We supply fabrication shops and maintenance crews who cut steel bar, tube and profile to length, square or mitred. They ask for a hand-fed circular cold saw on wheels that cuts wet and leaves clean ends.

1. Sections in mild steel: 90 mm round and 150 × 80 mm flat, square on; 110 × 80 mm at 45°; 80 × 80 mm at 60°. Mitres to 45° one way and 60° the other.
2. Bars are up to 6 m long and lie on roller benches that stay put. Up to 100 kg may rest on the machine.
3. It takes the blades users own: 350 × 2.5 mm, bore 32 mm, two 10 mm drive pins on a 63 mm circle. They are reground down to 320 mm, and every section must be possible until then.
4. Tooth speed 30 to 45 m/min for steel, and 65 to 90 m/min for softer metal.
5. A 50 mm steel bar in under 45 s, cutting half the time over an eight-hour shift.
6. No more than 150 N of hand force at full feed.
7. Repeat pieces up to 400 mm long, clamped and released in one movement.
8. At least 15 litres of coolant, the chips and the electrics on board. Chips emptied without tools.
9. Supply: 400 V three-phase, five-pin 16 A plug, at most 5 kW.
10. Closed, with all its adjustments fully out, it stands in a bay 1.5 × 1.3 m, under a beam at 2.2 m. At most 550 kg, filled.
11. It can also stand on the floor without wheels; its table must then meet benches that adjust from 850 to 1,050 mm.
12. Openings and reach distances to ISO 13857, electrics to EN 60204-1. No cutting with the guard open; the blade stops when the operator lets go.
13. 150 machines a year, at a middle price.

We have a general machine shop with sheet-metal, welding, painting and grinding, and the usual suppliers of castings, plastics, heat treatment, gears and standard parts.

# The design

**What the cuts ask of the drive**

At 35 and 70 rpm a 350 mm blade runs at 38 and 77 m/min. Reground to 320 mm it still runs at 35 and 70, inside both bands. A 50 mm bar has 1,963 mm² of section; with a 2.5 mm kerf that is 4,900 mm³. At about 6 J/mm³ and 45 s, the teeth need 650 W.

A pole-changing motor of 1.8/2.4 kW gives 12.3 N m at 1,400 rpm. Through 40:1, with efficiencies of 0.83 and 0.94, that becomes about 385 N m at the spindle, or 2,200 N at the teeth. I allow 500 N of downward feed.

**A straight stroke instead of a pivoted head**

A pivoted head needs only one bored joint. With the pivot behind the fence, some 335 mm from the spindle, and the handle fixed to the head, 500 N of feed at 150 N of hand force puts the hand 500 × 335 / 150 = 1,120 mm from the pivot, before any return force. That holds the operator's hand some 870 mm in front of the fence, far from vise and stock.

So the head slides down a column on a 60° dovetail, driven by rack and pinion. A 510 mm lever on a pinion of 87 mm pitch radius multiplies the hand force by 5.9. The blade guard can also stay still while the blade comes down out of it.

Raised, the teeth are 104 mm over the table and the guard's sill 101 mm; only the ends of the sill's two screws, 2 mm lower, and a soft rubber skirt on the left hang below that. A stroke of 131 mm takes the teeth 27 mm below the table. The blade then spans from 8 mm behind the fence to 178 mm in front of it. The mitred sections need 110/cos 45° = 156 mm and 80/cos 60° = 160 mm. The depth nuts can be set back for another 14 mm of stroke with a reground blade.

**The head turns, the bar stays**

Turning the vise would be simpler, but at 60° the far end of a 6 m bar would move more than 5 m sideways, off its bench. So column and head stand on a turntable 374 mm across, which pivots where the blade plane meets the fence. The fence bridges it and is bolted to the bed. One M16 clamp bolt runs in an arc slot whose ends stop the mitre at 45° and 60°.

**Keeping the gearbox above the stock**

Stock passes under the gearbox, so the spindle must lie close to its underside. A single 40:1 worm stage would put the 128 mm wheel on the spindle. With 4 mm of room and an 8 mm wall, the underside would lie 76 mm below the axis and leave only 72 mm over the table at full stroke.

I split the ratio: a 20:1 worm above, then spur gears of 14 and 28 teeth, module 3. The spindle gear has a tip radius of 45 mm, so the underside lies 57 mm below the axis and clears 91 mm. A 25-tooth idler spreads the shafts to 84.6 mm, so the worm wheel passes the 36 mm spindle spacer with 2.6 mm to spare.

The worm is nitrided 42CrMo4, its wheel CuSn12 and the spur gears case-hardened 16MnCr5, all in oil. The motor stands upright on the worm.

**Clamping and repeat lengths**

A Tr20 × 4 screw brings the jaw up to the stock, opening to 170 mm. A quick lever on a Tr34 × 6 thread then closes the last 1.5 mm in a quarter turn. I design the fence for 9 kN and make it of ductile iron, with M8 screws from above and M10 from below at each foot. The vise shifts along a T-slot to clear the blade at a mitre. A stop on a 20 mm rod sets lengths.

**Lifting the head**

A counterweight would lift evenly but add about 64 kg. Two tension springs are lighter: together they pull 750 N at the top, against a head of about 627 N. At 1.66 N/mm each, they pull 1,185 N after 131 mm, and the hand has to overcome what exceeds the head's weight.

**Guarding**

The guard is a fixed sheet box with a hinged door. Under the raised blade its slit is 4 mm wide and the teeth are 3 mm inside. Flaps, pushed aside by the spindle nose, cover the slot in its wall. A coded door switch and the emergency stop act through a two-channel safety relay; the trigger in the lever must be held to cut.

**Iron above, sheet below**

The cutting force closes through housing, column, turntable, bed and fence. At 150 a year these repay patterns, so they are sand-cast with drafted sides, 3 to 4 mm of machining stock on most faces, and the large ones stress-relieved. The column carries a separate C45 way, hardened and ground, since only that surface needs to be hard.

The cabinet is mostly 3 mm S235, laser-cut, bent and welded, with two 60 × 20 mm bars under the bed. Guard, hood, console and drawer are mostly 2 mm DC01. Shafts and screws are turned; gears are hobbed. The worm wheel's teeth wrap round the worm; hobbing them takes a hob shaped like the worm, so it is milled on five axes.

The trolley is an angle-iron frame. Four floor bolts free the cabinet from it.

**What we buy**

Motor, pump, blade, bearings, bushes, seals, castors, return springs, handles, stock roller, switchgear and fasteners are bought. The four castors are rated at 200 kg each; machine and stock put about 140 kg on each if they share it evenly.

**Order of assembly**

1. Weld trolley and cabinet, bolt them together, and slide in the tank.
2. Build bed, turntable, fence and column as one unit; bolt it down and add the vise.
3. Build the gearbox on the bench and lower it onto the column's way. Drop in the pinion, whose idle side is cut flat, then fit feed shaft and cap.
4. Fit guard, blade, springs and lever.
5. Add length stop, roller, wired console, hood, drawer and rear cover.

**Check against the brief**

1. Sections and mitres: met with a new blade. With its kerf the widest cut ends 162 mm in front of the fence, within the blade's 178 mm, and the gearbox clears 91 mm, enough for round 90.
2. Bars stay put: met. 100 kg on the machine: to be tested. The trade counts on three of four castors to carry everything, 550/3 = 183 kg each against their 200 kg. Column and head stand right of the middle, though, so the load on each must be weighed, also on an uneven floor; above 200 kg, stronger ones must go on.
3. Blade fit: met, bore 32 mm and two 10 mm pins on 63 mm. All sections down to 320 mm: missed. Below about 323 mm the deeper stroke brings the gearbox too low for flats 80 mm high, and at 320 mm only 77 to 79 mm remains. Round 90 still passes. The spindle must move 5 mm toward the fence and the gearbox's underside rise 2 mm: at 60° the cut is 164 mm wide with its kerf, which a 320 mm blade reaches √(160² − 82²) = 137 mm below its axis, leaving 137 − 55 = 82 mm. Fence, guard, throat and the turntable's groove must make room for it, and the foundry must check the wall under the spindle gear, which thins to 6 mm.
4. Tooth speeds: met, 35 to 38 and 70 to 77 m/min.
5. Cutting time: to be tested; 1.4 kW is available for 650 W. Duty: to be tested. The gearbox loses about 400 W at full power in the low speed and should shed about 300 W, an estimate that allows cutting some three quarters of the time.
6. Hand force: missed near the end. Halfway through a 90 mm round it is about 140 N. Where the teeth reach the table it is (750 + 345 − 627 + 500) × 87/510 = 165 N, at the stop about 180 N, and 188 N with the depth nuts set back. This is the price of the springs. Longer, softer ones must pull at most 627 − 500 + 150 × 510/87 = 1,006 N at the deepest stop, less the way's friction, which is to be measured; a taller hood has to stay under the beam.
7. Repeat lengths: met, up to about 460 mm, with a quarter-turn clamp.
8. On board: met. The tank holds 596 × 286 × 117 mm, or 19.9 litres, to its glass; the drawer pulls out by hand.
9. Supply: met, 4 kW of 5, through a five-pin 16 A inlet.
10. Space: met, about 1.32 × 1.14 m in a bay of 1.5 × 1.3 m, and 1.97 m high of 2.2 m with the lever at its highest setting. Mass: met, 450 kg against 550 kg.
11. Table on the floor: met, 958 mm. On the trolley it is 1,135 mm, 85 mm above the highest bench; the buyer must say what carries long bars there. The trigger then starts at about 1.87 m, too high for a short operator: the index disc needs a lower start that clears vise and tray, or the trolley must come down.
12. Safety: missed while cutting. The slit distances are met with the head raised (3 mm where the 4 mm slit asks for 2, nearly 23 mm where the 8 mm chip slots ask for 20), but during a cut the teeth beside the stock are bare, and the held trigger is the only protection there. Covers on both sides must follow the blade down to the stock and, beside it, to the table; how they pass vise, fence and gearbox at a mitre has to be worked out. The stop functions and EN 60204-1 are to be tested.
13. Price: not costed; that must be done for 150 a year before release. The worm wheel is slow to mill; a gear shop could hob it.

Two more weak spots remain. There is no slip clutch, so a jam loads the gears with about 2.2 times the rated torque until the trigger is released or the motor breaker trips. Teeth, keys and drive pins must be calculated for that, about 850 N m at the spindle, plus the rotor's inertia; if they don't hold, a clutch must go in. A hard pull on the quick lever may also move the fence by a few tenths of a millimetre, an estimate to be tested; the fence's bending must be calculated before its pattern is ordered, and the fence thickened if cuts would go out of square.

The model that follows doesn't have the blade covers, shifted spindle, higher gearbox underside, softer springs and lower trigger yet. All of them hold up its release; the spindle's place, the underside, the fence's thickness and the covers' way past vise, fence and gearbox must be settled before we order patterns.

design.py (build123d, millimetres) builds the pieces and their assembly, and ends with product, the parts list, where each made piece names the folder of its shop programs. Part 1 of 8:

FILE: design.py
"""Manual vertical-column cold saw for a 350 mm blade, on a trolley.

The origin is on the floor under the mitre axis; the operator stands at -x. Pieces of the swivelling head are drawn for a square cut."""
import math
import re

from build123d import *


# Trolley
CASTOR_TOP = 160
PAD = (120, 100, 12)
CASTOR_INSET = (50, 40)  # from the frame's corner
CASTOR_TRAILS = (-80, -100, -85, -110)  # front right, front left, rear right, rear left
RAIL, RAIL_T, RAIL_PLAY = 35, 5, 1
RAIL_Z = CASTOR_TOP + PAD[2]

# Cabinet and tray
FRONT, BACK, SIDE = -390, 320, 300
PLATE, SHEET = 3, 2  # the two sheet thicknesses
BASE_Z = RAIL_Z + RAIL_T
TRAY_Z, RIM_HIGH, RIM_LOW = 1022, 1120, 1070
WALL_TOP = TRAY_Z + 0.8  # where the walls meet the tray's bends
RIM_STEP = (-29, 2)
OPENING, SILL_Z, BACK_Z = 175, 212, 700  # half the width of the drawer and service openings
TRAY_PLUG, FRONT_PLUG = (-210, 1076), (-238, 916)
TRACK_HOLES = [(x, z) for x in (-170, -10) for z in (948, 978)]  # for the roller bracket, on either side
TRACK_PAD = ((-190, 10), (933, 993), 8)  # behind them
COVER_SCREW_Y, COVER_SCREW_Z, COVER_STRIP = 190, (240, 465, 690), (25, 6)
COVER_SCREWS = [(side * COVER_SCREW_Y, z) for side in (-1, 1) for z in COVER_SCREW_Z]
CHUTE_X, CHUTE_HALF = -300, 110
CABLE_BAR = (-330, 820)
BEARER = (60, 20)  # flat bar
FRAME_X = (FRONT - RAIL_PLAY - RAIL_T, BACK + RAIL_PLAY + RAIL_T)
FRAME_Y = SIDE + RAIL_PLAY + RAIL_T
ANCHOR_IN, ANCHOR_ALONG = 23, 160  # the cabinet's floor bolts, from the frame's corner
ANCHORS = [(x, side * (FRAME_Y - ANCHOR_IN)) for x in (FRAME_X[0] + ANCHOR_ALONG, FRAME_X[1] - ANCHOR_ALONG) for side in (-1, 1)]

# Console and chip drawer
CONSOLE_HALF = 195
DESK_TOP, DESK_EDGE, KNEE = (-412, 1042), (-519, 932), (-408, 278)
SEAM_Z, TOE_Z = 541, 218
DESK_SLOPE = math.degrees(math.atan2(DESK_TOP[1] - DESK_EDGE[1], DESK_TOP[0] - DESK_EDGE[0]))
APRON_LEAN = math.degrees(math.atan2(KNEE[0] - DESK_EDGE[0], DESK_EDGE[1] - KNEE[1]))
UPPER_ROW, LOWER_ROW = 51, 115  # down the desk
ESTOP_Y, SPEED_Y, MAIN_Y, BLANK_Y = -130, 0, 88, 69
LEGEND_T = 0.5
SIDE_PLUG, APRON_PLUG = (-444, 962), (50, 160)
LID_SCREW_Y, DESK_SCREW, APRON_SCREWS = 180, 16, (240, 378)
LID_HINGES, LID_OPENS, LID_RISE = (50, 350), 197, 13  # down the apron's left edge; the top rises that many degrees to the rear, so that it swings clear
CONSOLE_SCREWS = [(y, z) for y in (-150, 150) for z in (652, 1003)]
WINDOW_HALF, SEAL_T, SEAL_GAP = 172, 3, 2  # the frame under the lid and its foam
GLANDS = [(y, z) for y in (-145, 145) for z in (580, 620)]
HANDLE_AT, HANDLE_SPAN = 440, 100
PAN_Z, PAN_TOP, PAN_END, PAN_HALF = 400, 520, 80, 172

# Switch panel in the console
STANDOFF, LUG_T = 3, 1
PANEL_X, PANEL_HALF, PANEL_Z = FRONT - SHEET - STANDOFF - PLATE, 170, (665, 987)
PANEL_STUDS = [(y, z) for y in (-153, 153) for z in (680, 974)]
DIN_RAILS, DIN_LENGTH = (866, 712), 289  # EN 60715, 35 x 7.5
DUCTS, DUCT_W, DUCT_H, DUCT_WALL, DUCT_SLOT, DUCT_PITCH = (952, 790), 25, 38, 1.5, 10, 15
RISER_Y = PANEL_HALF - DUCT_W / 2
DUCT_LONG, RISER_LONG = 2 * (PANEL_HALF - DUCT_W), DUCTS[0] - DUCTS[1] + DUCT_W
RAIL_SCREW_Y, RISER_SCREW_Z = 100, 50
RAIL_SCREWS = [(side * RAIL_SCREW_Y, z) for z in DIN_RAILS for side in (-1, 1)]
DUCT_SCREWS = [(side * RAIL_SCREW_Y, z) for z in DUCTS for side in (-1, 1)] + [(y, sum(DUCTS) / 2 + side * RISER_SCREW_Z) for y in (-RISER_Y, RISER_Y) for side in (-1, 1)]
DEVICES = {"Motor breaker": (0, 117), "Contactor-1": (0, 72), "Contactor-3": (0, 27), "Safety relay": (0, -4.5), "Contactor-2": (0, -36), "Control fuse holder": (0, -76.5), "Pump breaker": (0, -117),
           "Pump terminals": (1, -123), "Mains terminals": (1, -91), "Earth terminals": (1, -55), "Motor terminals": (1, -7), "Control supply": (1, 47), "Control terminals": (1, 98)}  # rail, y
END_STOPS, END_STOP_W = [(0, -142), (0, 142), (1, -137.5), (1, -108.5), (1, 124.5)], 5
TERMINALS, TERMINAL_PITCH, POLE_PITCH, RELAY_PITCH = {"Mains": 5, "Pump": 4, "Earth": 7, "Motor": 9, "Control": 8}, 6, 10, 5.5
CLAMP_W, CLAMP_LONG = 3.4, 44  # the metal in a terminal
THROUGH_ROWS = [row for row in TERMINALS if row != "Earth"]
POWER_LEVEL, CONTROL_LEVEL = 27, 11  # height of the wires over the panel
EARTH_Z, CABINET_EARTH_Y, CONSOLE_EARTH_Y, LID_EARTH = 590, -66, -36, (45, -70)
MOUNT_W, MOUNT_H, PANEL_MOUNTS = 19, 4.5, [(y, 750) for y in (RISER_Y, 135)]  # tie mounts; from these two the wires hang in loops to the lid
POWER_BUNDLE, CONTROL_BUNDLE = 14.4, 8

# Coolant tank
SKID, SKID_WALL, SKID_X, SKID_Y = 35, 2, (-315, 310), 100  # square tube, on which it slides out over the sill
TANK_X, TANK_HALF, TANK_Z, TANK_TOP = (-320, 280), 145, BASE_Z + PLATE + SKID, 370
TANK_PORTS, SOCKET_D, SOCKET_LONG = [(112, TANK_Z + 16), (112, TANK_Z + 119)], 22, 12  # drain, and the glass at 20 litres
PUMP_X, PUMP_Y, TANK_LID_X = 195, -40, 110  # off the middle, for the hose to bend up inside the drawer runner
TANK_SCREWS = (135, 255)
BAFFLE_X, GUIDE_PLAY = 90, 2
STRAP_SPAN, STRAP_FOOT, STRAP_ROOM, STRAP_Z = 110, 25, 30, (305, 325)

# Bed, turntable and fence
BED_Z = TRAY_Z + PLATE
BED_TOP, TABLE_TOP, FENCE_TOP = 1105, 1135, 1200
BED_X, BED_HALF, BED_BULGE = (-295, 210), 230, 262
BED_CHAMFER = 0.5  # on the milled top's edges and the T-slot's lips
BED_DECK, BED_WALL, RIB_T, RIB_LIFT = 24, 16, 12, 8
RIB_Y, INNER_RIBS, OUTER_RIBS = 110, (-110, 133), (-135, 24)
ACCESSORY_HOLES = [(BED_X[0], y, BED_TOP - down) for y, down in ((-100, 42), (-40, 19), (100, 42))]
GREASE_R, GREASE_X, GREASE_Z, GREASE_GROOVE = 176, 55, BED_TOP - 12, (4, 1.5)
BED_BOLT_X, BED_BOLT_Y = (-267, 100), 205
BED_RING, BED_RING_SEAT, BED_SCREW_Z, COPPER_T = (18, 2.5), (23, 1.9), BED_TOP - 22, 1.5  # O-ring and copper ring seal each screw through the tray
SLOT_X, SLOT_PIN_Y = -220, 222
SLOT, SLOT_HEAD, SLOT_LIP, SLOT_DEEP = 14, 23, 15, 24  # DIN 650 T-slot 14
TABLE_R, GROOVE, GROOVE_DEEP = 187, 10, 26
DISH_LONG, DISH_DEEP = 76, 28  # of the groove, under the spindle
WEB_R, WEB_DEEP, WEB_PLAY, WEB_DRAIN = (50, 140), 8, 1, (-75, 50)  # a ring under the turntable backs the groove, and runs in a drained recess of the bed
PIVOT_D, PIVOT_BORE, PIVOT_LONG, PIVOT_PLAY, KEEPER_D, KEEPER_T = 60, 65, 45, 0.1, 88, 8
TICK_R, TICK_DEEP, TICK_LONG = TABLE_R - 2, 0.3, {15: 12, 5: 8, 1: 5}  # by the degrees between them
FENCE_T, FENCE_HALF, FENCE_SCREW_Y = 18, 226, (199, 217)
FENCE_UNDER, FENCE_FOOT, TOE_X, TOE_TOP = TABLE_TOP + 0.5, TABLE_R + 3, -17, 1128
HORSESHOE_R, FUNNEL_R, FENCE_GAP, CHIP_RELIEF = 88, (25, 75), 11, (44, 55, 3)
CROWN_X, CROWN_HALF, CROWN_H = (77, 85), 12, 4  # a pad on the horseshoe's back
MARK_R, MARK_TURN, MARK_D, MARK_H = TABLE_R - 0.5, 200, 2, 9  # an index on the turntable's rim
BED_TICK_R, BED_TICK_W, BED_TICK_STEP = (188, 196), 1.2, 15  # it is read against these
FENCE_DOWELS = [(1.5, side * sum(FENCE_SCREW_Y) / 2) for side in (-1, 1)]
TOE_SCREW_X, TOE_SCREW_Z, TOE_SCREW_SEAT, TOE_THREAD = -6, BED_TOP - BED_DECK + 3, 17, 16.5  # M10 from under the bed hold the toes down against the vise
HEEL_X, HEEL_Y = 42, (FENCE_FOOT + 1, FENCE_HALF - 1)  # a gusset behind the left foot, where the vise pushes
MITRE, MITRE_RANGE = -6, (-45, 60)
LOCK_R, LOCK_SLOT, LOCK_TRACK, TRACK_Z = 215, 16.4, 35, BED_TOP - 26  # arc slot of the mitre lock
LOCK_ANGLE = -sum(MITRE_RANGE) / 2
LOCK_LEVER_TURN, LOCK_LEVER_RISE, LOCK_LEVER_LONG = -30, 8, 160
LOCK_D, LOCK_NUT_H, LOCK_THREAD, LOCK_WASHER_T, LOCK_KEY_Z = 32, 56, 25, 3, TABLE_TOP + 12

# Column
WAY_X, COLUMN_X, COLUMN_Y = 32, (48, 243), (-197, 56)
FOOT_TOP, NECK_TOP, WAY_Z, COLUMN_TOP = 1160, 1238, 1236, 1620  # round 100 passes under way and body
THROAT_X, THROAT_Y, POST_X = 102, (-36, 30), 80
COLUMN_WALL, COLUMN_FILLET = 16, 5
RIM_W, RIM_Y, RIM_Z = 13, COLUMN_Y[0] - 3, 1231
COLUMN_SWELL = [(RIM_Y, 0), (THROAT_Y[0], 3), (COLUMN_Y[1], 1)]  # what the draft adds toward the parting
COLUMN_BACK = [(COLUMN_X[1], COLUMN_Y[0], 6), (COLUMN_X[1] + 3, THROAT_Y[0], 20), (COLUMN_X[1] + 1, COLUMN_Y[1], 6)]
PILLAR = [(173, -143, 6), (174, -168, 6), (189, -186, 6)]  # stays behind the fence's face at -45 degrees
FOOT = [(96, 31, 6), (94, THROAT_Y[0]), (95, -65, 6), *PILLAR, *COLUMN_BACK, (138, COLUMN_Y[1], 6)]
FOOT_SEAT, FOOT_DOWELS = FOOT_TOP - 2, [(112, 5), (222, -135)]
LOCK_POCKET, NECK_CORE, CLIP_PAD_X = (188, -64, 6), (156, 40), COLUMN_X[1] + 4
FOOT_SCREWS = [(142, -92), (216, -177), (222, 39), (152, 39)]
DRIVE_Y = -118  # middle of dovetail, rack, worm and motor
WAY_HALF, WAY_W, GIB_T, GIB_W, GIB_DIMPLE = 50, 150, 6, 15.7, 4  # 60 degree dovetail
WAY_RELIEF, WAY_WINDOW, COLUMN_WINDOW = (22, 3, 2), 82, 94
WAY_SEAT, WAY_SCREW_X, WAY_SCREWS = 56, 46, (1264, 1286, 1496, 1546, 1595)
CAP_T = 20
CAP_SCREWS = [(x, y) for x in (112, 225) for y in (COLUMN_Y[0] + 8, COLUMN_Y[1] - 8)]
BRACKET_SCREWS = [(x, DRIVE_Y + y) for x in (100, 140) for y in (-35, 35)]
SWIVEL_HANDLE = (217, 1265)
LIFT_EYE = (185, -20)

# Feed
STROKE = 131
RESERVE = 14  # the depth nuts are set back by this as the blade is reground to 320
FEED_X, FEED_Z, FEED_D = 100, 1390, 30
FEED_MODULE, FEED_TEETH, FEED_FACE = 3, 58, 25
PINION_FLAT = 62  # its idle side is cut away, so that it drops into the column
FEED_R = FEED_MODULE * FEED_TEETH / 2
FEED_PIN_Y, FEED_END_Y, FEED_BOSS_R, FEED_BORE, PINION_HUB_D = -93, -50, 29, 34, 55
RACK_X, RACK_Z, RACK_SCREWS, RACK_DOWEL, RACK_GAPS = 1, (1372, 1600), (1572, 1590), 1423, range(-2, 19)
RACK_COUNTERBORE, RACK_DOWEL_DEEP = (11, 6.5), (10, 7)  # the dowel's holes in housing and rack
DISC_D, DISC_BOSS, DISC_T, DISC_WEB, DISC_PIN_Z = 68, 50, 23, 8, -15.5
HUB_Y, HUB_T, HUB_CHAMFER, CUP_END, CUP_D = -221, 30, 1.5, -297, 42
CUP_FLOOR, LEVER_WALL = 6, 4
INDEX_R, INDEX_D, INDEX_PULL = 28, 5, 7
LEVER_DIP, LEVER_D, LEVER_OFFSET, LEVER_SPAN = 15.3, 22, 39, (-515, 20)
LEVER_BEND, LEVER_BEND_R, LEVER_SPLAY = -100, 66, 14  # bent outward, so that the hand clears hood and tab
LEVER_PIN, GRIP_END = -25, -455
LEVER_SETS = (0, 75, 90, 105)  # up from its parked place: 75 for most work; the higher ones clear tall stock at a mitre, and the tray at the deepest stroke
INDEX_HOLES = [LEVER_DIP - setting + pin for setting in LEVER_SETS for pin in (0, 180)]
GRIP_HALF, TRIGGER_X = 14, -103
GRIP_SCREW_X = GRIP_END - 28
LEVER_TIES = [(-180, 35), (-123, 65), (-80, 80)]  # along the lever and round it
STOP_ROD = (12, -58)
BUFFER_D, OVERRUN = 38, 9  # the head's upper stop, and the room over the spindle nose for it to give
SPRING_X, SPRING_Y = -40, (DRIVE_Y - 47, DRIVE_Y + 47)
SPRING_D, SPRING_WIRE = 60, 5
SPRING_BORE = SPRING_D - 2 * SPRING_WIRE
SPRING_PLUG, SPRING_COLLAR, SPRING_STUD = 12, 6, 13  # the plugs that are screwed into its ends; the lower one has a hexagon and a stud
SPRING_GAP, SPRING_SCREW = 16, 200  # a screw draws the upper plug toward the bracket, and sets the head's balance
INDEX_SPRING_D, INDEX_SPRING_WIRE, HUB_BORE, INDEX_PIN_DEEP = 30, 2.5, 20, 18

# Gearbox
SPINDLE_X, SPINDLE_Z = SPINDLE_AT = -85, 1414
BOX_X, BOX_Y, BOX_BELLY, BOX_TOP = (-195, -4), (-192, -34), 1357, 1557  # the belly passes over stock 90 high
SLIDE_Z = (1372, 1600)
NOSE_D, NOSE_Y = 92, -18
NOSE_SEAL, SEAL_LEAD = (60, 80, 8), 0.8  # DIN 3760
GIB_SCREW_X, GIB_SCREW_Z = 39, (1387, 1453, 1519, 1585)
COVER_D, COVER_T, COVER_PCD = 110, 8, 92
COVER_SPIGOT, COVER_RING = 7, (59, 2, -3.5)  # O-ring: bore, cord and place on the spigot
RING_LEAD, RING_LEAD_ANGLE, RING_LEAD_R = 2, 20, 0.5  # its lead-in at the housing's mouth, ISO 3601-2
WORM_X, WORM_Z, WORM_STARTS = -150, 1498, 2  # the first stage, 20 to 1
WORM_MODULE, WHEEL_TEETH, WORM_D, WHEEL_FACE, WORM_LONG = 3, 40, 30, 26, 48
WHEEL_OD, WEAR_STOCK = 128, 0.5  # the wheel's teeth are that much thicker, and the worm's thinner
WORM_PITCH = math.pi * WORM_MODULE
WORM_LEAD = WORM_STARTS * WORM_PITCH
WORM_CENTRES = (WORM_D + WORM_MODULE * WHEEL_TEETH) / 2
COUNTER_AT = (WORM_X + WORM_CENTRES, WORM_Z)
SPUR_MODULE, SPUR_ANGLE, COUNTER_TEETH, IDLER_TEETH, GEAR_TEETH = 3, 25, 14, 25, 28  # the second stage, 2 to 1, case-hardened; its idler lets the worm wheel pass over the spindle
COUNTER_Y, GEAR_Y, IDLER_FACE, IDLER_PLAY = (-58, -105), (-61, -99), 40, 0.3  # the faces of their teeth
SPLINE_MODULE, SPLINE_TEETH, SPLINE_ANGLE, SPLINE_PLAY = 1.5, 26, 25, 0.06  # an involute spline holds the spindle's gear
SPLINE_BORE, SPLINE_TIP_ROOM, SPLINE_RELIEF = 36.5, 0.2, (35, 4)
STUD_D, STUD_SEAT, STUD_HEAD, STUD_FIT = 30, 40, (46, 3), 0.05  # the idler's
IDLER_BUSH, IDLER_RECESS, SHIM_T = (34, 30), (44, 7), 1
PAD_Y, PAD_D, CAP_LONG = -30.5, (64, 56), 7  # the face round countershaft and stud, and the caps that shut its bores
NOSE_SEAT_Y, TAIL_SEAT_Y, WHEEL_HUB_D, WHEEL_SEAT, RIM_BORE, SHRINK = -32, -156, 52, 32, 85, 0.1
FOOT_BEARING_Z, WORM_BEARING_Z, MOTOR_Z, WORM_SEAL = 1416, 1563, 1636, (38, 52, 7)
LID_X, LID_Y, LID_TOP = (BOX_X[0] - 5, BOX_X[1] - 6), (BOX_Y[0] + 5, BOX_Y[1] - 1), BOX_TOP + 20
GASKET_T, GASKET_Z, BOX_WALL_T = 0.5, BOX_TOP - 0.4, 12
LID_SCREWS = [(x, y) for x in (-184, -20) for y in (BOX_Y[0] + 15, BOX_Y[1] - 14)]
LID_DOWELS = [(BOX_X[0] + 6, DRIVE_Y + y) for y in (-45, 45)]
LANTERN_SCREWS = [(x, y) for x in (-16, 16) for y in (-55, 55)]
FILLER, SIGHT_GLASS, DRAIN, BREATHER = (-145, 1535), (-145, WORM_Z), (-55, -140), (-86, -170)  # filler and glass come out under the hood as the head goes down
LANTERN_FOOT, LANTERN_T, LANTERN_R, LANTERN_RING = (47, 66), 12, (30, 41), (80, 2)
GALLERY, GALLERY_DEEP, GALLERY_OUTLETS = (-10, 1390), 90, (DRIVE_Y - 36, DRIVE_Y + 36)  # grease for the ways, from a nipple under the hood's edge
WAY_GROOVE_W, WAY_GROOVE_DEEP, WAY_GROOVE_TOP = 6, 1.5, 1580  # it leads the grease up the slide
WIPER_T, WIPER_HALF, WIPER_SCREWS = 3, 68, [(x, DRIVE_Y + side * y) for x, y in ((8, 29), (22, 59)) for side in (-1, 1)]

# Blade, chip wheel and guard
BLADE_D, BLADE_T, BLADE_BORE, BLADE_TEETH = 350, 2.5, 32, 96
FLANGE_D, FLANGE_T, DRIVE_PCD = 80, 14, 63
CHIP_PINS, CHIP_PIN_R, CHIP_PIN_D, CHIP_PIN_LONG, CHIP_WHEEL_D = 8, 15, 3, 7, 36
CHIP_REACH, CHIP_ANGLE = 187.5, 9 * 360 / BLADE_TEETH
CHIP_SETS = (171.5, 189)  # the axle is set along a slot, for blades from 350 down to 320
CHIP_BLOCK_Z, CHIP_SCREW_Y = 1405, -52
CHIP_DOWEL_Y, CHIP_DOWEL_DEEP = -78, 8
GUARD_X, GUARD_HALF, GUARD_Z = -278, 52, (1245, 1600)
GUARD_WALL_Y, CHEEK_X = -27, 76
GUARD_SEAM = (1483.5, 1484.5)  # across its front, under the hood
GUARD_SCREWS = (1300, 1545)
STAY_Y, STAY_END, STAY_Z, STAY_SCREWS = 22, THROAT_X - 8, COLUMN_TOP + CAP_T, [(x, -46) for x in (36, 84)]
FLAP_PIVOT, FLAP_SLOPE = (SPINDLE_X, 1575), 35
FLAP_PLAY, FLAP_SHOULDER = 0.3, 5
SILL_X, SILL_Y, SILL_DIP, SILL_VEE = (-266, 97), (GUARD_WALL_Y, 23), 7, (28, 62)  # the sills close the guard's underside, and dip under the raised blade
BLADE_SLOT, BLADE_SLIT = 6, (160, 4)  # where the teeth come near, the slot narrows to what ISO 13857 allows
DOOR_SILL_X, DOOR_SILL_Y, DOOR_SILL_Z = -258, 18, GUARD_Z[0] + 1  # it laps over the other
SILL_SCREW_LONG = 50  # on two shoulder screws the sill gives way to the spindle nose, with a reground blade
SILL_GUIDE, SILL_GUIDE_BORES = (20, SILL_SCREW_LONG - RESERVE), (8.2, 12, 16)
SILL_SCREWS = [(-245, GUARD_WALL_Y - SILL_GUIDE[0] / 2), (87, GUARD_WALL_Y + SHEET + SILL_GUIDE[0] / 2)]
SILL_SPRING_D, SILL_SPRING_WIRE = 11, 1
SHUTTER_X, SHUTTER_H, SHUTTER_FOOT, SHUTTER_SCREWS = (-154, -28), 45, 16, [(x, BOX_Y[1] - 9) for x in (-95, -45)]
CHIP_SLOT_W, CHIP_SLOT_Y, CHIP_SLOT_X = 8, (28, 41), ((-250, -156), (-106, -64), (-14, 62))  # chips and coolant leave by them, out of a finger's reach of the teeth
NOSE_HOLE = (-22, 1340)
DOOR_PIN, DOOR_HINGES = (71, 59), (1300, 1540)
DOOR_SCREW = (38, 1467)
SKIRT_X, SKIRT_Z = (-100, 66), (1213, 1272)
SKIRT_SCREWS = [(x, SKIRT_Z[1] - 8) for x in (-88, -17, 54)]
NOZZLE_X = -30  # behind the crest of the raised blade

# Hood
HOOD_X, HOOD_Y, HOOD_Z = (-290, 282), (-212, 58), (1422, 1936)
BROW_Z, BROW_X = 1503, -152
KNOCKOUT_X, KNOCKOUT_Z = (54, 182), 1685
TAB_X, TAB_W, TAB_OUT = -43, 96, 88
HOOD_SIDE_SCREWS = [(x, 1520) for x in (130, 210)]
ROOF_SCREWS = [(15, DRIVE_Y + y) for y in (-38, 38)]
HATCH_X, HATCH_Z, HATCH_LAP = (-130, 90), (1670, 1890), 20  # in the left side, to the depth nuts, springs and nozzle
HATCH_SCREWS = [(x, z) for x in (HATCH_X[0] - HATCH_LAP / 2, HATCH_X[1] + HATCH_LAP / 2) for z in HATCH_Z]
BRACKET_TOP, BRACKET_T = HOOD_Z[1] - SHEET, 10

# Vise
VISE_Y, VISE_Z, VISE_HALF = 98, 1167, 42
JAW_X, JAW_T, JAW_PLATE_T, JAW_OPENS = -42, 14, 10, 170
JAW_Y, JAW_TOP, JAW_SCREWS = (-VISE_HALF, 80), 1207, [(y, 1184) for y in (-20, 58)]
JAW_COUNTERBORE = (11.5, 6.5)
ARM_X, ARM_Z, ARM_EAVE, ARM_TOP = -432, 1138, 1175, 1199
SEAT_X, SEAT_GAP, SEAT_TOP = (-418, -328), (-378, -338), 1212  # for the bar of a counter-clamp
END_T, END_BOSS, END_BOSS_D = 12, 16, 48
BLOCK_X = (-378, -200)
VISE_WAY_HALF, VISE_WAY_H, VISE_GIB_T = 28, 12, 4
VISE_GIB_SCREWS = (-400, -305, -210, -115)
TOWER_X, TOWER_HALF, OILER_X = (-270, -215), 17, -242
VISE_SCREW_D, VISE_PITCH, VISE_THREAD = 20, 4, (-76, -392)  # Tr20 x 4
QUICK_D, QUICK_PITCH, QUICK_TURN, QUICK_STEM, QUICK_RELIEF = 34, 6, 90, 30, 9  # Tr34 x 6 left-hand
THRUST_D, THRUST_T, WASHER_T, COLLAR_D, COLLAR_T = 28, 6, 2, 26, 12
DRAG_X = ARM_X - END_T - 4.5  # a nylon-tipped screw under the boss keeps the quick lever where it is put
QUICK_GAP = QUICK_PITCH * QUICK_TURN / 360
QUICK_X = ARM_X - END_T - END_BOSS - QUICK_GAP
QUICK_LONG, QUICK_RISE, QUICK_REACH, QUICK_LEVER_T = 22, 18, 175, 15
WHEEL_GAP, HANDWHEEL_HUB = 0.5, 46
HANDWHEEL_KEY = (5, 25, 16, 4)  # DIN 6885: width, length, middle, floor
WHEEL_X = QUICK_X - QUICK_LONG - WHEEL_GAP
END_SCREWS = [(y, 1160) for y in (-32, 32)]
CLAMP_Y, KEEP_Y = 162, 47
TENON = 7.1  # the guide nut is drawn up against it and still slides
BAR_CLAMP_X, BAR_CLAMP_T = -398, 8
CLAMP_SPACER = (13, 24, 25)

# Length stop and stock roller
ROD_X, ROD_Z, ROD_D, ROD_END = 24, 1081, 20, -852
ROD_PITCH, ROD_TAPPED, ROD_SPOT = 1.5, 36, 40  # M20 x 1.5
STOP_Y, STOP_T, STOP_EYE, STOP_PIN = -690, 25, (74, 14), 390
STOP_HANG, STOP_SWING = -48, 157
ROLLER_Y, ROLLER_D, ROLLER_X = 390, 40, (-192, 12)

# Cables and coolant hose
THIN_D, CONTROL_D, THICK_D, HOSE_D, CONDUIT_D, CLIP_REACH, FERRULE_LONG = 5, 7.6, 10, 12, 14, 12, 22
BEARER_LINES = (-160, -125, 160, 125)  # mains, pump, motor and control cable under the bearers
WALL_LINES, WALL_LINE_Z = (180, 225, 270), 950  # motor cable, hose and control cable through the cabinet's left side
COLUMN_LINES, COLUMN_CLIP_Z, CAP_CLIP_X = (28, 0, -32), 1400, 150  # the same up the column
TRIGGER_CLIPS, HUB_CLIP, HUB_CLIP_TURN = [(FEED_X + 48, z) for z in (1432, 1578)], (-36, 36), 70
JUNCTION, JUNCTION_SIZE, JUNCTION_SCREWS = (212, -122), (98, 88, 36), [(-20, -28), (20, 28)]
BOX_WALL, BOX_ENTRY, CAP_EARTH = 3, 18, (182, -44)
INLET, INLET_SCREWS = (-110, 900), [(u, v) for u in (-30, 30) for v in (-30, 30)]
INLET_BACK = (10, 70)  # to its terminals and to the end of their cap
LOOP = 900  # free length between cabinet and column, for the mitre
SENSOR_X, SENSOR_SCREWS, SENSOR_CLIP, SENSOR_CAP_CLIP = -140, (-10, 10), (-10, 30), (120, -30)
SENSOR_BACK = 18  # from its face to its screws

# Materials
S235, DC01, IRON, C45, FREE_CUTTING, ALLOY = "mild steel S235", "steel DC01", "cast iron", "steel C45", "free-cutting steel 11SMnPb30", "alloy steel 42CrMo4"
S355, GALVANISED, DUCTILE, BRONZE, NBR = "structural steel S355", "galvanised steel DX51D", "ductile iron", "bronze CuSn12", "rubber NBR"
CASE_STEEL = "case-hardening steel 16MnCr5"

UP, DOWN = [(Align.CENTER, Align.CENTER, end) for end in (Align.MIN, Align.MAX)]
CUT, KEEP = Mode.SUBTRACT, Mode.INTERSECT
PX, PY, PZ, NX, NY, NZ = (1, 0, 0), (0, 1, 0), (0, 0, 1), (-1, 0, 0), (0, -1, 0), (0, 0, -1)
AXES = {"x": (Plane.YZ, PX), "y": (Plane.XZ, PY), "z": (Plane.XY, PZ)}
G1_4, G3_8 = 13.157, 16.662  # ISO 228 pipe threads
BALL_FIT, ROLLER_FIT = 0.006, 0.01  # on the radius of a bearing's seat: k5 and m5
TIGHT = 0.02  # off a bore that a pin, bush or bearing is pressed into
DOWEL_DEEP = 14  # of the dowels' seats in fence and column
DOWEL_PLAY = 0.5  # each way along the slot that takes the second of two dowels
BACKLASH = 0.15
QUENCH_R = 0.5  # in the corners of hardened pieces
RUNNING = 0.06  # off the diameter of a shaft that turns or slides
DRAFT, LONG_DRAFT, CAST_STOCK, BIG_STOCK, SPOT_FACE = 1.5, 1.05, 3, 4, 2  # on sand castings
SLOPE = math.tan(math.radians(DRAFT))
TAN30 = math.tan(math.radians(30))


def polar(r, angle, about=(0, 0)):
    return about[0] + r * math.cos(math.radians(angle)), about[1] + r * math.sin(math.radians(angle))


def aim(at, way):
    """A place whose z points along way."""
    return Location(Plane(origin=at, x_dir=PY if abs(way[0]) > 0.9 else PX, z_dir=way))


def desk(down, y, up=0):
    """A place on the console's desk, z out of it and y up the slope."""
    return Pos(DESK_TOP[0], y, DESK_TOP[1]) * Rot(0, -DESK_SLOPE, 0) * Pos(-down, 0, up) * Rot(0, 0, -90)


def apron(down, y, up=0):
    """A place on the leaning front of console and drawer."""
    return Pos(DESK_EDGE[0], y, DESK_EDGE[1]) * Rot(0, -90 - APRON_LEAN, 0) * Pos(-down, 0, up) * Rot(0, 0, -90)


def panel(y, z):
    """A place on the mounting plate, z out of it and y downward."""
    return aim((PANEL_X, y, z), NX)


def on_lever(x):
    """A place on the feed lever's axis, that far along it from the feed shaft."""
    return Pos(LEVER_BEND, 0, 0) * Rot(0, LEVER_SPLAY * (x < LEVER_BEND), 0) * Pos(x - LEVER_BEND, 0, 0)


def backing(places, t):
    """The same places on the far face of a wall."""
    return [place * aim((0, 0, -t), NZ) for place in places]


def apron_x(z):
    return DESK_EDGE[0] + (DESK_EDGE[1] - z) * math.tan(math.radians(APRON_LEAN))


def block(x, y, z, mode=Mode.ADD):
    """A box between pairs of coordinates."""
    with Locations((sum(x) / 2, sum(y) / 2, sum(z) / 2)):
        Box(abs(x[1] - x[0]), abs(y[1] - y[0]), abs(z[1] - z[0]), mode=mode)


def boss(points, way, d, length, mode=Mode.ADD):
    with Locations(*[aim(p, way) for p in points]):
        Cylinder(d / 2, length, align=UP, mode=mode)


def drill(points, way, d, depth):
    boss(points, way, d, depth, CUT)


def pierce(places, d, depth=2 * SHEET):
    with Locations(*places):
        Cylinder(d / 2, 2 * depth, mode=CUT)


def outline(points):
    """A sketch through (u, v) or (u, v, corner radius)."""
    if isinstance(points, Sketch):
        return points
    with BuildSketch(mode=Mode.PRIVATE) as sketch:
        Polygon(*[p[:2] for p in points], align=None)
        for p in points:
            if len(p) > 2 and p[2]:
                fillet(sketch.vertices().sort_by_distance((*p[:2], 0))[0], p[2])
    return sketch.sketch


def round_plan(d, at=(0, 0)):
    with BuildSketch(mode=Mode.PRIVATE) as plan, Locations(at):
        Circle(d / 2)
    return plan.sketch


def prism(axis, points, span, mode=Mode.ADD):
    """An outline in (y, z), (x, z) or (x, y), extruded over a span of the axis."""
    plane, way = AXES[axis]
    extrude(Pos(Vector(way) * min(span)) * (plane * outline(points)), abs(span[1] - span[0]), dir=way, mode=mode)


def drafted(points, start, end, mode=Mode.ADD, r=0, axis="z", draft=DRAFT):
    """An outline that narrows along the axis from start to end, where r rounds its edges."""
    plane, way = AXES[axis]
    pull = Axis((0, 0, 0), Vector(way) * (end - start))
    for face in (Pos(Vector(way) * start) * (plane * outline(points))).faces():
        with BuildPart(mode=Mode.PRIVATE) as lump:
            extrude(face if face.normal_at().dot(pull.direction) > 0 else -face, abs(end - start), taper=draft)
            if r:
                fillet(lump.faces().sort_by(pull)[-1].edges(), r)
        add(lump.part, mode=mode)


def storey(plan, z0, z1, swell):
    """A plan between two levels, on a casting that is drawn along y; swell lists what the draft adds to both at each y."""
    with BuildPart(mode=Mode.PRIVATE) as lump:
        prism("z", plan, (z0 - 5, z1 + 5))
        prism("x", [(y, z0 - more) for y, more in swell] + [(y, z1 + more) for y, more in swell[::-1]], (-BACK, BACK), KEEP)
    return lump.part


def inside_corners(part):
    """The sharp edges in a casting's hollows."""
    sides = {}
    for face in part.faces():
        for edge in face.edges():
            sides.setdefault(edge, []).append(face.normal_at(edge @ 0.5))
    return [edge for edge, normals in sides.items() if normals[0].dot(normals[-1]) < 0.9 and part.is_inside(edge @ 0.5 + (normals[0] - normals[-1]) * 0.05)]


def turned(points, mode=Mode.ADD, place=Pos()):
    """An outline in (radius, z), revolved about z of the place."""
    add(place * revolve(Plane.XZ * outline(points), Axis.Z, mode=Mode.PRIVATE), mode=mode)


def inset(points, t):
    """The line that runs t to the left of an open one."""
    ways = [(Vector(*b) - Vector(*a)).normalized() for a, b in zip(points, points[1:])]
    lefts = [Vector(-w.Y, w.X) for w in ways]
    shifts = [(a + b) * (t / (1 + a.dot(b))) for a, b in zip(lefts[:1] + lefts, lefts + lefts[-1:])]
    return [(p[0] + s.X, p[1] + s.Y) for p, s in zip(points, shifts)]


def folded(points, t, r=None):
    """The section of a bent sheet: one face runs through the points, the metal lies to its left, and r is the inside radius."""
    r = r or t
    left = [(b[0] - a[0]) * (c[1] - b[1]) > (b[1] - a[1]) * (c[0] - b[0]) for a, b, c in zip(points, points[1:], points[2:])]
    near = [0, *[r + t if k else r for k in left], 0]
    far = [0, *[r if k else r + t for k in left], 0]
    return [(*p, k) for p, k in zip(points, near)] + [(*p, k) for p, k in zip(inset(points, t), far)][::-1]


def oblong(u, v, r=0):
    return [(u[0], v[0], r), (u[1], v[0], r), (u[1], v[1], r), (u[0], v[1], r)]


def pan(x, half, z, top, t):
    """A floor with four walls folded up; the corners are welded shut."""
    prism("y", folded([(x[0], top), (x[0], z), (x[1], z), (x[1], top)], t), (2 * t - half, half - 2 * t))
    prism("x", folded([(-half, top), (-half, z), (half, z), (half, top)], t), (x[0] + 2 * t, x[1] - 2 * t))
    for side in (-1, 1):
        block(x, (side * half, side * (half - t)), (z + 2 * t, top))
    for wall in ((x[0], x[0] + t), (x[1] - t, x[1])):
        block(wall, (t + 0.2 - half, half - t - 0.2), (z + 2 * t, top))


def involute_teeth(module, teeth, backlash, angle=20, longer=0):
    """The face of a gear with a tooth on +x."""
    r, base = module * teeth / 2, module * teeth / 2 * math.cos(math.radians(angle))
    roll = lambda at: math.degrees(math.sqrt(max(at / base, 1) ** 2 - 1) - math.acos(min(base / at, 1)))
    half = lambda at: 90 / teeth - math.degrees(backlash / 2 / r) + roll(r) - roll(at)
    radii, edges = (r - 1.15 * module, r, r + module + longer), []
    for k in range(teeth):
        a, b = 360 * k / teeth, 360 * (k + 1) / teeth
        rise, fall = [polar(q, a - half(q)) for q in radii], [polar(q, a + half(q)) for q in radii[::-1]]
        arcs = (rise, (rise[2], polar(radii[2], a), fall[0]), fall, (fall[2], polar(r - 1.25 * module, (a + b) / 2), polar(radii[0], b - half(radii[0]))))
        edges += [Edge.make_three_point_arc(*arc) for arc in arcs]
    return Face(Wire(edges))


def heading(start, end):
    return math.degrees(math.atan2(end[1] - start[1], end[0] - start[0]))


def apex(a, b, from_a, from_b):
    """The point at these distances, to the left of the line from a to b."""
    base = math.dist(a, b)
    return polar(from_a, heading(a, b) + math.degrees(math.acos((from_a ** 2 + base ** 2 - from_b ** 2) / (2 * from_a * base))), a)


def in_mesh(at, teeth, mate_at, mate_teeth, mate_turn):
    """The turn at which a gear meshes with its mate."""
    toward = heading(mate_at, at)
    return (toward + 180 + (180 + (toward - mate_turn) * mate_teeth) / teeth) % (360 / teeth)


def keyseat(wide, long, z, floor):
    prism("y", oblong((-wide / 2, wide / 2), (z - long / 2, z + long / 2), wide / 2 - 0.05), (floor, floor + wide), CUT)


def dowel_slot(dowels, d):
    """The outline of the slot for the second dowel: as wide as the pin, and in line with the first."""
    turn, end = heading(*dowels), d / 2 + DOWEL_PLAY
    return [(*polar(v, turn + 90, polar(u, turn, dowels[1])), r) for u, v, r in oblong((-end, end), (-d / 2, d / 2), d / 2 - 0.1)]


def ring_groove(ring):
    """The span of an O-ring's groove."""
    _, cord, z = ring
    return z - 0.7 * cord, z + 0.7 * cord


HUB_CLIP_SCREW = polar(CLIP_REACH, -HUB_CLIP_TURN, HUB_CLIP)
INLET_PINS = [polar(13.25, 72 * k - 18) for k in range(5)]  # IEC 60309, 16 A: L1, L2, L3, N, and earth at 6 h
LOCK_AT = polar(LOCK_R, LOCK_ANGLE)
BED_TICKS = [[(*polar(side * BED_TICK_W / 2, turn + 90, polar(r, turn)), 0.5) for side in (-1, 1) for r in BED_TICK_R[::-side]]
             for turn in range(MARK_TURN + MITRE_RANGE[0], MARK_TURN + MITRE_RANGE[1] + 1, BED_TICK_STEP)]
GREASE_Y = math.sqrt(GREASE_R ** 2 - GREASE_X ** 2)
CHIP_AT = polar(CHIP_REACH, 180 - CHIP_ANGLE, SPINDLE_AT)
BED_BOLTS = [(x, side * BED_BOLT_Y) for x in BED_BOLT_X for side in (-1, 1)]
FENCE_SCREWS = [(FENCE_T / 2, side * y) for side in (-1, 1) for y in FENCE_SCREW_Y]
TOE_SCREWS = [(TOE_SCREW_X, y) for _, y in FENCE_SCREWS]
COVER_BOLTS = [polar(COVER_PCD / 2, 45 + 90 * k, SPINDLE_AT) for k in range(4)]
IDLER_AT = apex(SPINDLE_AT, COUNTER_AT, *[SPUR_MODULE * (IDLER_TEETH + teeth) / 2 for teeth in (GEAR_TEETH, COUNTER_TEETH)])


# Swivel castor, 125 wheel

CASTOR_D = 125  # wheel diameter
CASTOR_W = 45  # tread width
CASTOR_H = CASTOR_TOP  # total height, floor to plate top
CASTOR_PL = 100  # plate length
CASTOR_PW = 85  # plate width
CASTOR_PT = 3  # plate thickness
CASTOR_HX = 80  # bolt holes apart, along the plate's length
CASTOR_HY = 60  # bolt holes apart, along its width
CASTOR_HOLE = 9  # bolt hole
CASTOR_OFF = 45  # axle behind the swivel axis
CASTOR_HUB = 52  # hub length, between the fork's legs
CASTOR_AXLE = 10  # axle bolt
CASTOR_T = 3  # fork sheet thickness
CASTOR_RACE = 74  # diameter of the swivel bearing
CASTOR_RH = 18  # height of the swivel bearing
PEDAL_AT = (-62, -29)  # the brake pedal's rivet


def make_castor_plate():
    crown = -CASTOR_PT - CASTOR_RH - CASTOR_T - 0.2
    with BuildPart() as plate:
        prism("z", oblong((-CASTOR_PL / 2, CASTOR_PL / 2), (-CASTOR_PW / 2, CASTOR_PW / 2), 8), (-CASTOR_PT, 0))
        with GridLocations(CASTOR_HX, CASTOR_HY, 2, 2):
            Hole(CASTOR_HOLE / 2)
        turned([(0, 0), (CASTOR_RACE / 2, 0), (CASTOR_RACE / 2, -CASTOR_PT - CASTOR_RH / 2, 5), (6, -CASTOR_PT - CASTOR_RH / 2), (6, crown), (9, crown), (6, crown - 3), (0, crown - 3)])  # upper race and king pin
    return plate.part


def make_castor_fork(braked=False):
    top, axle, half = -CASTOR_PT - CASTOR_RH, CASTOR_D / 2 - CASTOR_H, CASTOR_HUB / 2 + CASTOR_T
    ear = [(-52, top - 24, 6), (PEDAL_AT[0] - 8, top - 14, 4), (PEDAL_AT[0] - 8, top)] if braked else [(-48, top)]
    with BuildPart() as fork:
        prism("x", folded([(half, axle - 20), (half, top), (-half, top), (-half, axle - 20)], CASTOR_T), (-CASTOR_D, CASTOR_D))
        prism("y", [(CASTOR_RACE / 2, top), (28, top - 38, 30), (12 - CASTOR_OFF, axle - 15, 12), (-16 - CASTOR_OFF, axle - 15, 12), *ear], (-half, half), KEEP)
        block((-CASTOR_D, -48), (-CASTOR_HUB / 2, CASTOR_HUB / 2), (axle, 0), CUT)
        turned([(0, top), (CASTOR_RACE / 2, top), (CASTOR_RACE / 2, top + CASTOR_RH / 2 - 0.1, 5), (0, top + CASTOR_RH / 2 - 0.1)])  # lower race
        drill([(0, 0, 0)], NZ, 12.2, 40)
        boss([(-CASTOR_OFF, -half - 8, axle)], PY, CASTOR_AXLE, 2 * half + 16)
        for side in (-1, 1):  # bolt head and nut
            prism("y", [polar(9, 60 * k, (-CASTOR_OFF, axle)) for k in range(6)], (side * half, side * (half + 6.5)))
        if braked:
            boss([(PEDAL_AT[0], -half - 1, PEDAL_AT[1])], PY, 5, 2 * half + 2)
    return fork.part


def make_castor_wheel():
    with BuildPart() as wheel:
        with Locations(Location((-CASTOR_OFF, 0, CASTOR_D / 2 - CASTOR_H), (90, 0, 0))):
            Cylinder(CASTOR_D / 2, CASTOR_W)
        fillet(wheel.edges().filter_by(GeomType.CIRCLE), 0.16 * CASTOR_W)
        for side in (-1, 1):
            with Locations(Location((-CASTOR_OFF, side * CASTOR_W / 2, CASTOR_D / 2 - CASTOR_H), (90, 0, 0))):
                Cylinder(0.38 * CASTOR_D, 0.06 * CASTOR_W, mode=CUT)  # the rim lies in from the tread
                Cylinder(0.33 * CASTOR_D, 0.6 * CASTOR_W, mode=CUT)
        with Locations(Location((-CASTOR_OFF, 0, CASTOR_D / 2 - CASTOR_H), (90, 0, 0))):
            Cylinder(0.9 * CASTOR_AXLE + 2, CASTOR_HUB - 0.4)
            Cylinder(CASTOR_AXLE / 2 + 0.1, 2 * CASTOR_HUB, mode=CUT)
    return wheel.part


def make_castor_pedal():
    (x, z), half = PEDAL_AT, CASTOR_HUB / 2 - 0.2
    with BuildPart() as pedal:
        boss([(x, -half, z)], PY, 9, 2 * half)
        prism("y", folded([(x, z + 4), (x - 20, z + 3), (x - 44, z - 9), (x - 64, z + 9)], CASTOR_T, 8), (-half, half))
        drill([(x, -half, z)], PY, 5.2, 2 * half)
    return pedal.part


# Terminal boxes

def box_corners(size):
    return [(u * (size[0] / 2 - 6), v * (size[1] / 2 - 6)) for u in (-1, 1) for v in (-1, 1)]

def terminal_box(size, board, entries):
    """Open, standing on z = 0. board: the terminal block's spans in x and y; entries: (way, gland thread, cores) on the middle of a side."""
    with BuildPart(mode=Mode.PRIVATE) as box:
        for wall, mode in ((0, Mode.ADD), (BOX_WALL, CUT)):
            prism("z", oblong(*[(wall - long / 2, long / 2 - wall) for long in size[:2]], 6 - wall), (wall, size[2]), mode)
        boss([(*corner, BOX_WALL) for corner in box_corners(size)], PZ, 10, size[2] - BOX_WALL)
        drill([(*corner, size[2]) for corner in box_corners(size)], NZ, 4, 10)  # M4
        block(*board, (BOX_WALL, BOX_ENTRY + 7))
        for way, thread, cores in entries:
            pierce([box_entry(size, way)], thread, BOX_WALL)
            with Locations(box_terminals(board, way)), GridLocations(TERMINAL_PITCH, 1, cores, 1) as row:
                Cylinder(1.8, 8, mode=CUT)
            drill([place.position - Vector(way) * 3 + Vector(0, 0, 4) for place in row.locations], PZ, 4, 3)
    return box.part


def box_entry(size, way):
    return aim((way[0] * size[0] / 2, way[1] * size[1] / 2, BOX_ENTRY), way)


def box_terminals(board, way):
    return aim((*[span[k > 0] * abs(k) for span, k in zip(board, way)], BOX_ENTRY), way)


def make_box_lid(size):
    with BuildPart() as lid:
        prism("z", oblong(*[(-long / 2, long / 2) for long in size[:2]], 6), (size[2], size[2] + BOX_WALL))
        chamfer(lid.edges().group_by(Axis.Z)[-1], 1)
        drill([(*corner, size[2]) for corner in box_corners(size)], PZ, 4.4, BOX_WALL)
    return lid.part


# Motor, IEC 90L B14

MOTOR_P = 140  # flange diameter
MOTOR_LA = 14  # flange thickness
MOTOR_BOLTS = 115  # bolt circle M, four holes at 45 degrees
MOTOR_HOLE = 8  # M8
MOTOR_N = 95  # spigot diameter j6
MOTOR_T = 3  # spigot height
MOTOR_NECK = 140  # diameter behind the flange
MOTOR_D = 24  # shaft diameter
MOTOR_E = 50  # shaft length from the flange's face
MOTOR_F = 8  # key width
MOTOR_GA = 27  # shaft's underside to the key's top
MOTOR_KEY = 40  # key length
MOTOR_TAP = 8  # centre thread in the shaft's end
MOTOR_AC = 174  # housing diameter over the fins
MOTOR_LB = 283  # length behind the flange's face
MOTOR_BOX, MOTOR_BOARD = (98, 98, 40), ((14, 36), (-29, 29))  # terminal box
MOTOR_BOX_AT = aim((0, MOTOR_AC / 2 + 1, -130), PY) * Rot(0, 0, -90)  # its gland points to the fan


def make_motor_housing():
    front, back = -0.19 * MOTOR_AC - MOTOR_LA, -MOTOR_LB + 0.4 * MOTOR_AC  # the finned part
    with BuildPart() as housing:
        with BuildSketch(Plane.XY.offset(front)):
            Circle(MOTOR_AC * 0.44)
            with PolarLocations(MOTOR_AC * 0.45, 36):
                Rectangle(MOTOR_AC * 0.1, MOTOR_AC * 0.018)
            Circle(MOTOR_AC / 2, mode=KEEP)
        extrude(amount=back - front)
        with Locations((0, 0, front)):
            Cylinder(MOTOR_AC * 0.48, MOTOR_AC * 0.12, align=DOWN)  # front shield
            Cylinder(MOTOR_NECK / 2, -front, align=UP)
        with Locations((0, 0, -MOTOR_LA / 2)):
            Cylinder(MOTOR_P / 2, MOTOR_LA)
        with Locations((0, 0, MOTOR_T / 2)):
            Cylinder(MOTOR_N / 2, MOTOR_T)
        with PolarLocations(MOTOR_BOLTS / 2, 4, 45):
            Cylinder(MOTOR_HOLE / 2, 2 * MOTOR_LA, mode=CUT)
        with Locations(MOTOR_BOX_AT):
            Box(70, 70, 20, align=DOWN)
        add(MOTOR_BOX_AT * terminal_box(MOTOR_BOX, MOTOR_BOARD, [(NX, 20, TERMINALS["Motor"])]))
        Cylinder(MOTOR_D / 2 + 0.1, 3 * MOTOR_LB, mode=CUT)
    return housing.part


def make_motor_cowl():
    with BuildPart() as cowl:
        with Locations((0, 0, -MOTOR_LB)):
            Cylinder(MOTOR_AC / 2, MOTOR_AC * 0.4, align=UP)
        fillet(cowl.edges().group_by(Axis.Z)[0], MOTOR_AC * 0.05)
        with Locations((0, 0, 3 - MOTOR_LB)):
            Cylinder(MOTOR_AC * 0.47, MOTOR_AC, align=UP, mode=CUT)
        with BuildSketch(Plane.XY.offset(-MOTOR_LB)):
            for k in (0.36, 0.3, 0.24, 0.18, 0.12):
                Circle(MOTOR_AC * (k + 0.018))
                Circle(MOTOR_AC * (k - 0.018), mode=CUT)
            with PolarLocations(0, 3):
                Rectangle(MOTOR_AC, MOTOR_AC * 0.04, mode=CUT)  # spokes
        extrude(amount=4, mode=CUT)  # air grille
    return cowl.part


def make_motor_shaft():
    with BuildPart() as shaft:
        with Locations((0, 0, MOTOR_E)):
            Cylinder(MOTOR_D / 2, MOTOR_E + MOTOR_LB - 0.1 * MOTOR_AC, align=DOWN)
        chamfer(shaft.edges().group_by(Axis.Z)[-1], MOTOR_D * 0.05)
        with Locations((0, MOTOR_GA - MOTOR_D / 2, MOTOR_E / 2)):
            Box(MOTOR_F, MOTOR_D / 2, MOTOR_KEY, align=(Align.CENTER, Align.MAX, Align.CENTER))  # key
        with Locations((0, 0, MOTOR_E)):
            Cylinder(MOTOR_TAP / 2, 4 * MOTOR_TAP, mode=CUT)
        with Locations((0, 0, -MOTOR_LB + 0.2 * MOTOR_AC)):
            Cylinder(MOTOR_AC * 0.1, MOTOR_AC * 0.16)  # fan
            with PolarLocations(MOTOR_AC * 0.22, 7):
                Box(MOTOR_AC * 0.28, 3, MOTOR_AC * 0.16)
    return shaft.part


# Coolant pump

PUMP_CUT = 100  # hole in the lid
PUMP_PCD = 115  # bolt circle, four holes at 45 degrees
PUMP_HOLE = 7  # bolt hole
PUMP_FD = 130  # flange diameter
PUMP_DEEP = 120  # immersion depth
PUMP_FOOT = 96  # impeller housing diameter
PUMP_MOTOR = 100  # motor diameter
PUMP_UP = 150  # height over the lid
PUMP_PORT = 26.44  # outlet, female pipe thread
PUMP_REACH = 70  # axis to the outlet's face
PUMP_BOX, PUMP_BOARD = (64, 84, 36), ((-14, 14), (14, 30))  # terminal box
PUMP_BOX_AT = aim((0, -PUMP_MOTOR / 2 - 1, 104), NY) * Rot(0, 0, 180)


def make_coolant_pump():
    z = 10 + PUMP_PORT / 2 + 6
    with BuildPart() as pump:
        Cylinder(PUMP_FD / 2, 10, align=UP)
        Cylinder(PUMP_CUT * 0.36, 2 * z, align=UP)
        with Locations((0, 0, 2 * z)):
            Cylinder(PUMP_MOTOR / 2, PUMP_UP - 2 * z, align=UP)
        fillet(pump.edges().group_by(Axis.Z)[-1], 8)
        with Locations(PUMP_BOX_AT):
            Box(44, 60, 8, align=DOWN)
        add(PUMP_BOX_AT * terminal_box(PUMP_BOX, PUMP_BOARD, [(NY, 20, 4)]))
        with Locations(Location((0, 0, z), (0, 90, 0))):
            Cylinder(PUMP_PORT / 2 + 5, PUMP_REACH, align=UP)
        with Locations(Location((PUMP_REACH - 7.5, 0, z), (0, 90, 0))):
            Cylinder(PUMP_PORT / 2, 15, mode=CUT)
        Cylinder(PUMP_CUT * 0.25, PUMP_DEEP, align=DOWN)  # stem
        with Locations((0, 0, -PUMP_DEEP)):
            Cylinder(PUMP_FOOT / 2, PUMP_CUT * 0.4, align=UP)
            Cylinder(PUMP_FOOT * 0.2, 10, align=UP, mode=CUT)  # intake
        with Locations((0, 0, 5)):
            with PolarLocations(PUMP_PCD / 2, 4, 45):
                Cylinder(PUMP_HOLE / 2, 10, mode=CUT)
    return pump.part


# Taper roller bearings 32009, 32206 and 30205

NOSE_BEARING, TAIL_BEARING, COUNTER_BEARING = (45, 75, 20, 20, 15.5), (30, 62, 21.25, 20, 17), (25, 52, 16.25, 15, 13)  # ISO 355: d, D, T, B, C
NOSE_BEARING_OD, NOSE_BEARING_T = NOSE_BEARING[1:3]
TAIL_BEARING_OD, TAIL_BEARING_T, TAIL_BEARING_B = TAIL_BEARING[1:4]
COUNTER_BEARING_OD, COUNTER_BEARING_T, COUNTER_BEARING_B = COUNTER_BEARING[1:4]
ROLLERS, CONE_ANGLE, ROLLER_ANGLE, CUP_ANGLE = 16, 10, 12, 14


def raceway(sizes, angle, z):
    """Radius and height on one of the cones, which all meet in one point."""
    bore, outside, wide = sizes[:3]
    return (z - wide / 2 + (bore + outside) / 4 / math.tan(math.radians(ROLLER_ANGLE))) * math.tan(math.radians(angle)), z


def make_bearing_cup(sizes):
    r, wide = sizes[1] / 2, sizes[4]
    with BuildPart() as cup:
        turned([raceway(sizes, CUP_ANGLE + 0.02, 0), (r, 0, 1), (r, wide), raceway(sizes, CUP_ANGLE + 0.02, wide)])
    return cup.part


def make_bearing_cone(sizes):
    bore, _, back, wide, _ = sizes
    front, taper = back - wide, math.tan(math.radians(CUP_ANGLE - ROLLER_ANGLE))
    low, high = raceway(sizes, CONE_ANGLE + 0.02, front + 3), raceway(sizes, CONE_ANGLE + 0.02, back - 4)
    small, large = [Vector(r, 0, z) for r, z in (raceway(sizes, ROLLER_ANGLE, front + 2.5), raceway(sizes, ROLLER_ANGLE, back - 5))]
    with BuildPart() as cone:
        turned([(bore / 2, front), (low[0] + 1, front), (low[0] + 1, low[1]), low, high, (high[0] + 3, high[1]), (high[0] + 3, back), (bore / 2, back, 1)])
        with PolarLocations(0, ROLLERS), Locations(aim(small, tuple((large - small).normalized()))):
            Cone(*[end.X / math.sin(math.radians(ROLLER_ANGLE)) * taper for end in (small, large)], (large - small).length, align=UP)
        turned([raceway(sizes, ROLLER_ANGLE + more, z) for more, z in ((0.3, front + 1), (0.7, front + 1), (0.7, back - 3), (0.3, back - 3))])  # cage
    return cone.part


# Circlips: DIN 472 for bores of 62 and 52, DIN 471 for shafts of 40 and 30

TAIL_CIRCLIP, COUNTER_CIRCLIP = (65, 2.15, 2, 5.5, 7.3, 2.5, 8.1), (55, 2.15, 2, 4.7, 6.7, 2.5, 7.6)  # groove's diameter and width; thickness, back, lug, hole, gap
WORM_CIRCLIP, IDLER_CIRCLIP = (37.5, 1.85, 1.75, 4.4, 6, 2.5, 5.6), (28.6, 1.6, 1.5, 3.5, 5, 2, 4.2)
CIRCLIP_T = TAIL_CIRCLIP[2]


def make_bore_circlip(sizes):
    groove, _, thick, back, lug, hole, gap = sizes
    outer = groove / 2
    reach, across = outer - lug + hole, gap / 2 + hole
    turn = math.asin(across / reach)
    with BuildPart() as ring:
        with BuildSketch() as flat:
            Circle(outer + back)
            with Locations((0, -0.2 * back)):
                Circle(outer - 0.8 * back, mode=CUT)  # the ring thins toward its lugs
            with Locations(Rot(0, 0, math.degrees(turn)) * Pos(-gap / 4, -outer)):
                Rectangle(2 * hole + gap / 2, 2 * lug)
            mirror(about=Plane.YZ)
            Circle(outer, mode=KEEP)
            Rectangle(gap, 2 * outer, align=(Align.CENTER, Align.MAX), mode=CUT)
            fillet(flat.vertices(), 0.2 * back)
            with Locations(*[(side * across, -reach * math.cos(turn)) for side in (-1, 1)]):
                Circle(hole / 2, mode=CUT)  # for the pliers
        extrude(amount=thick)
    return ring.part
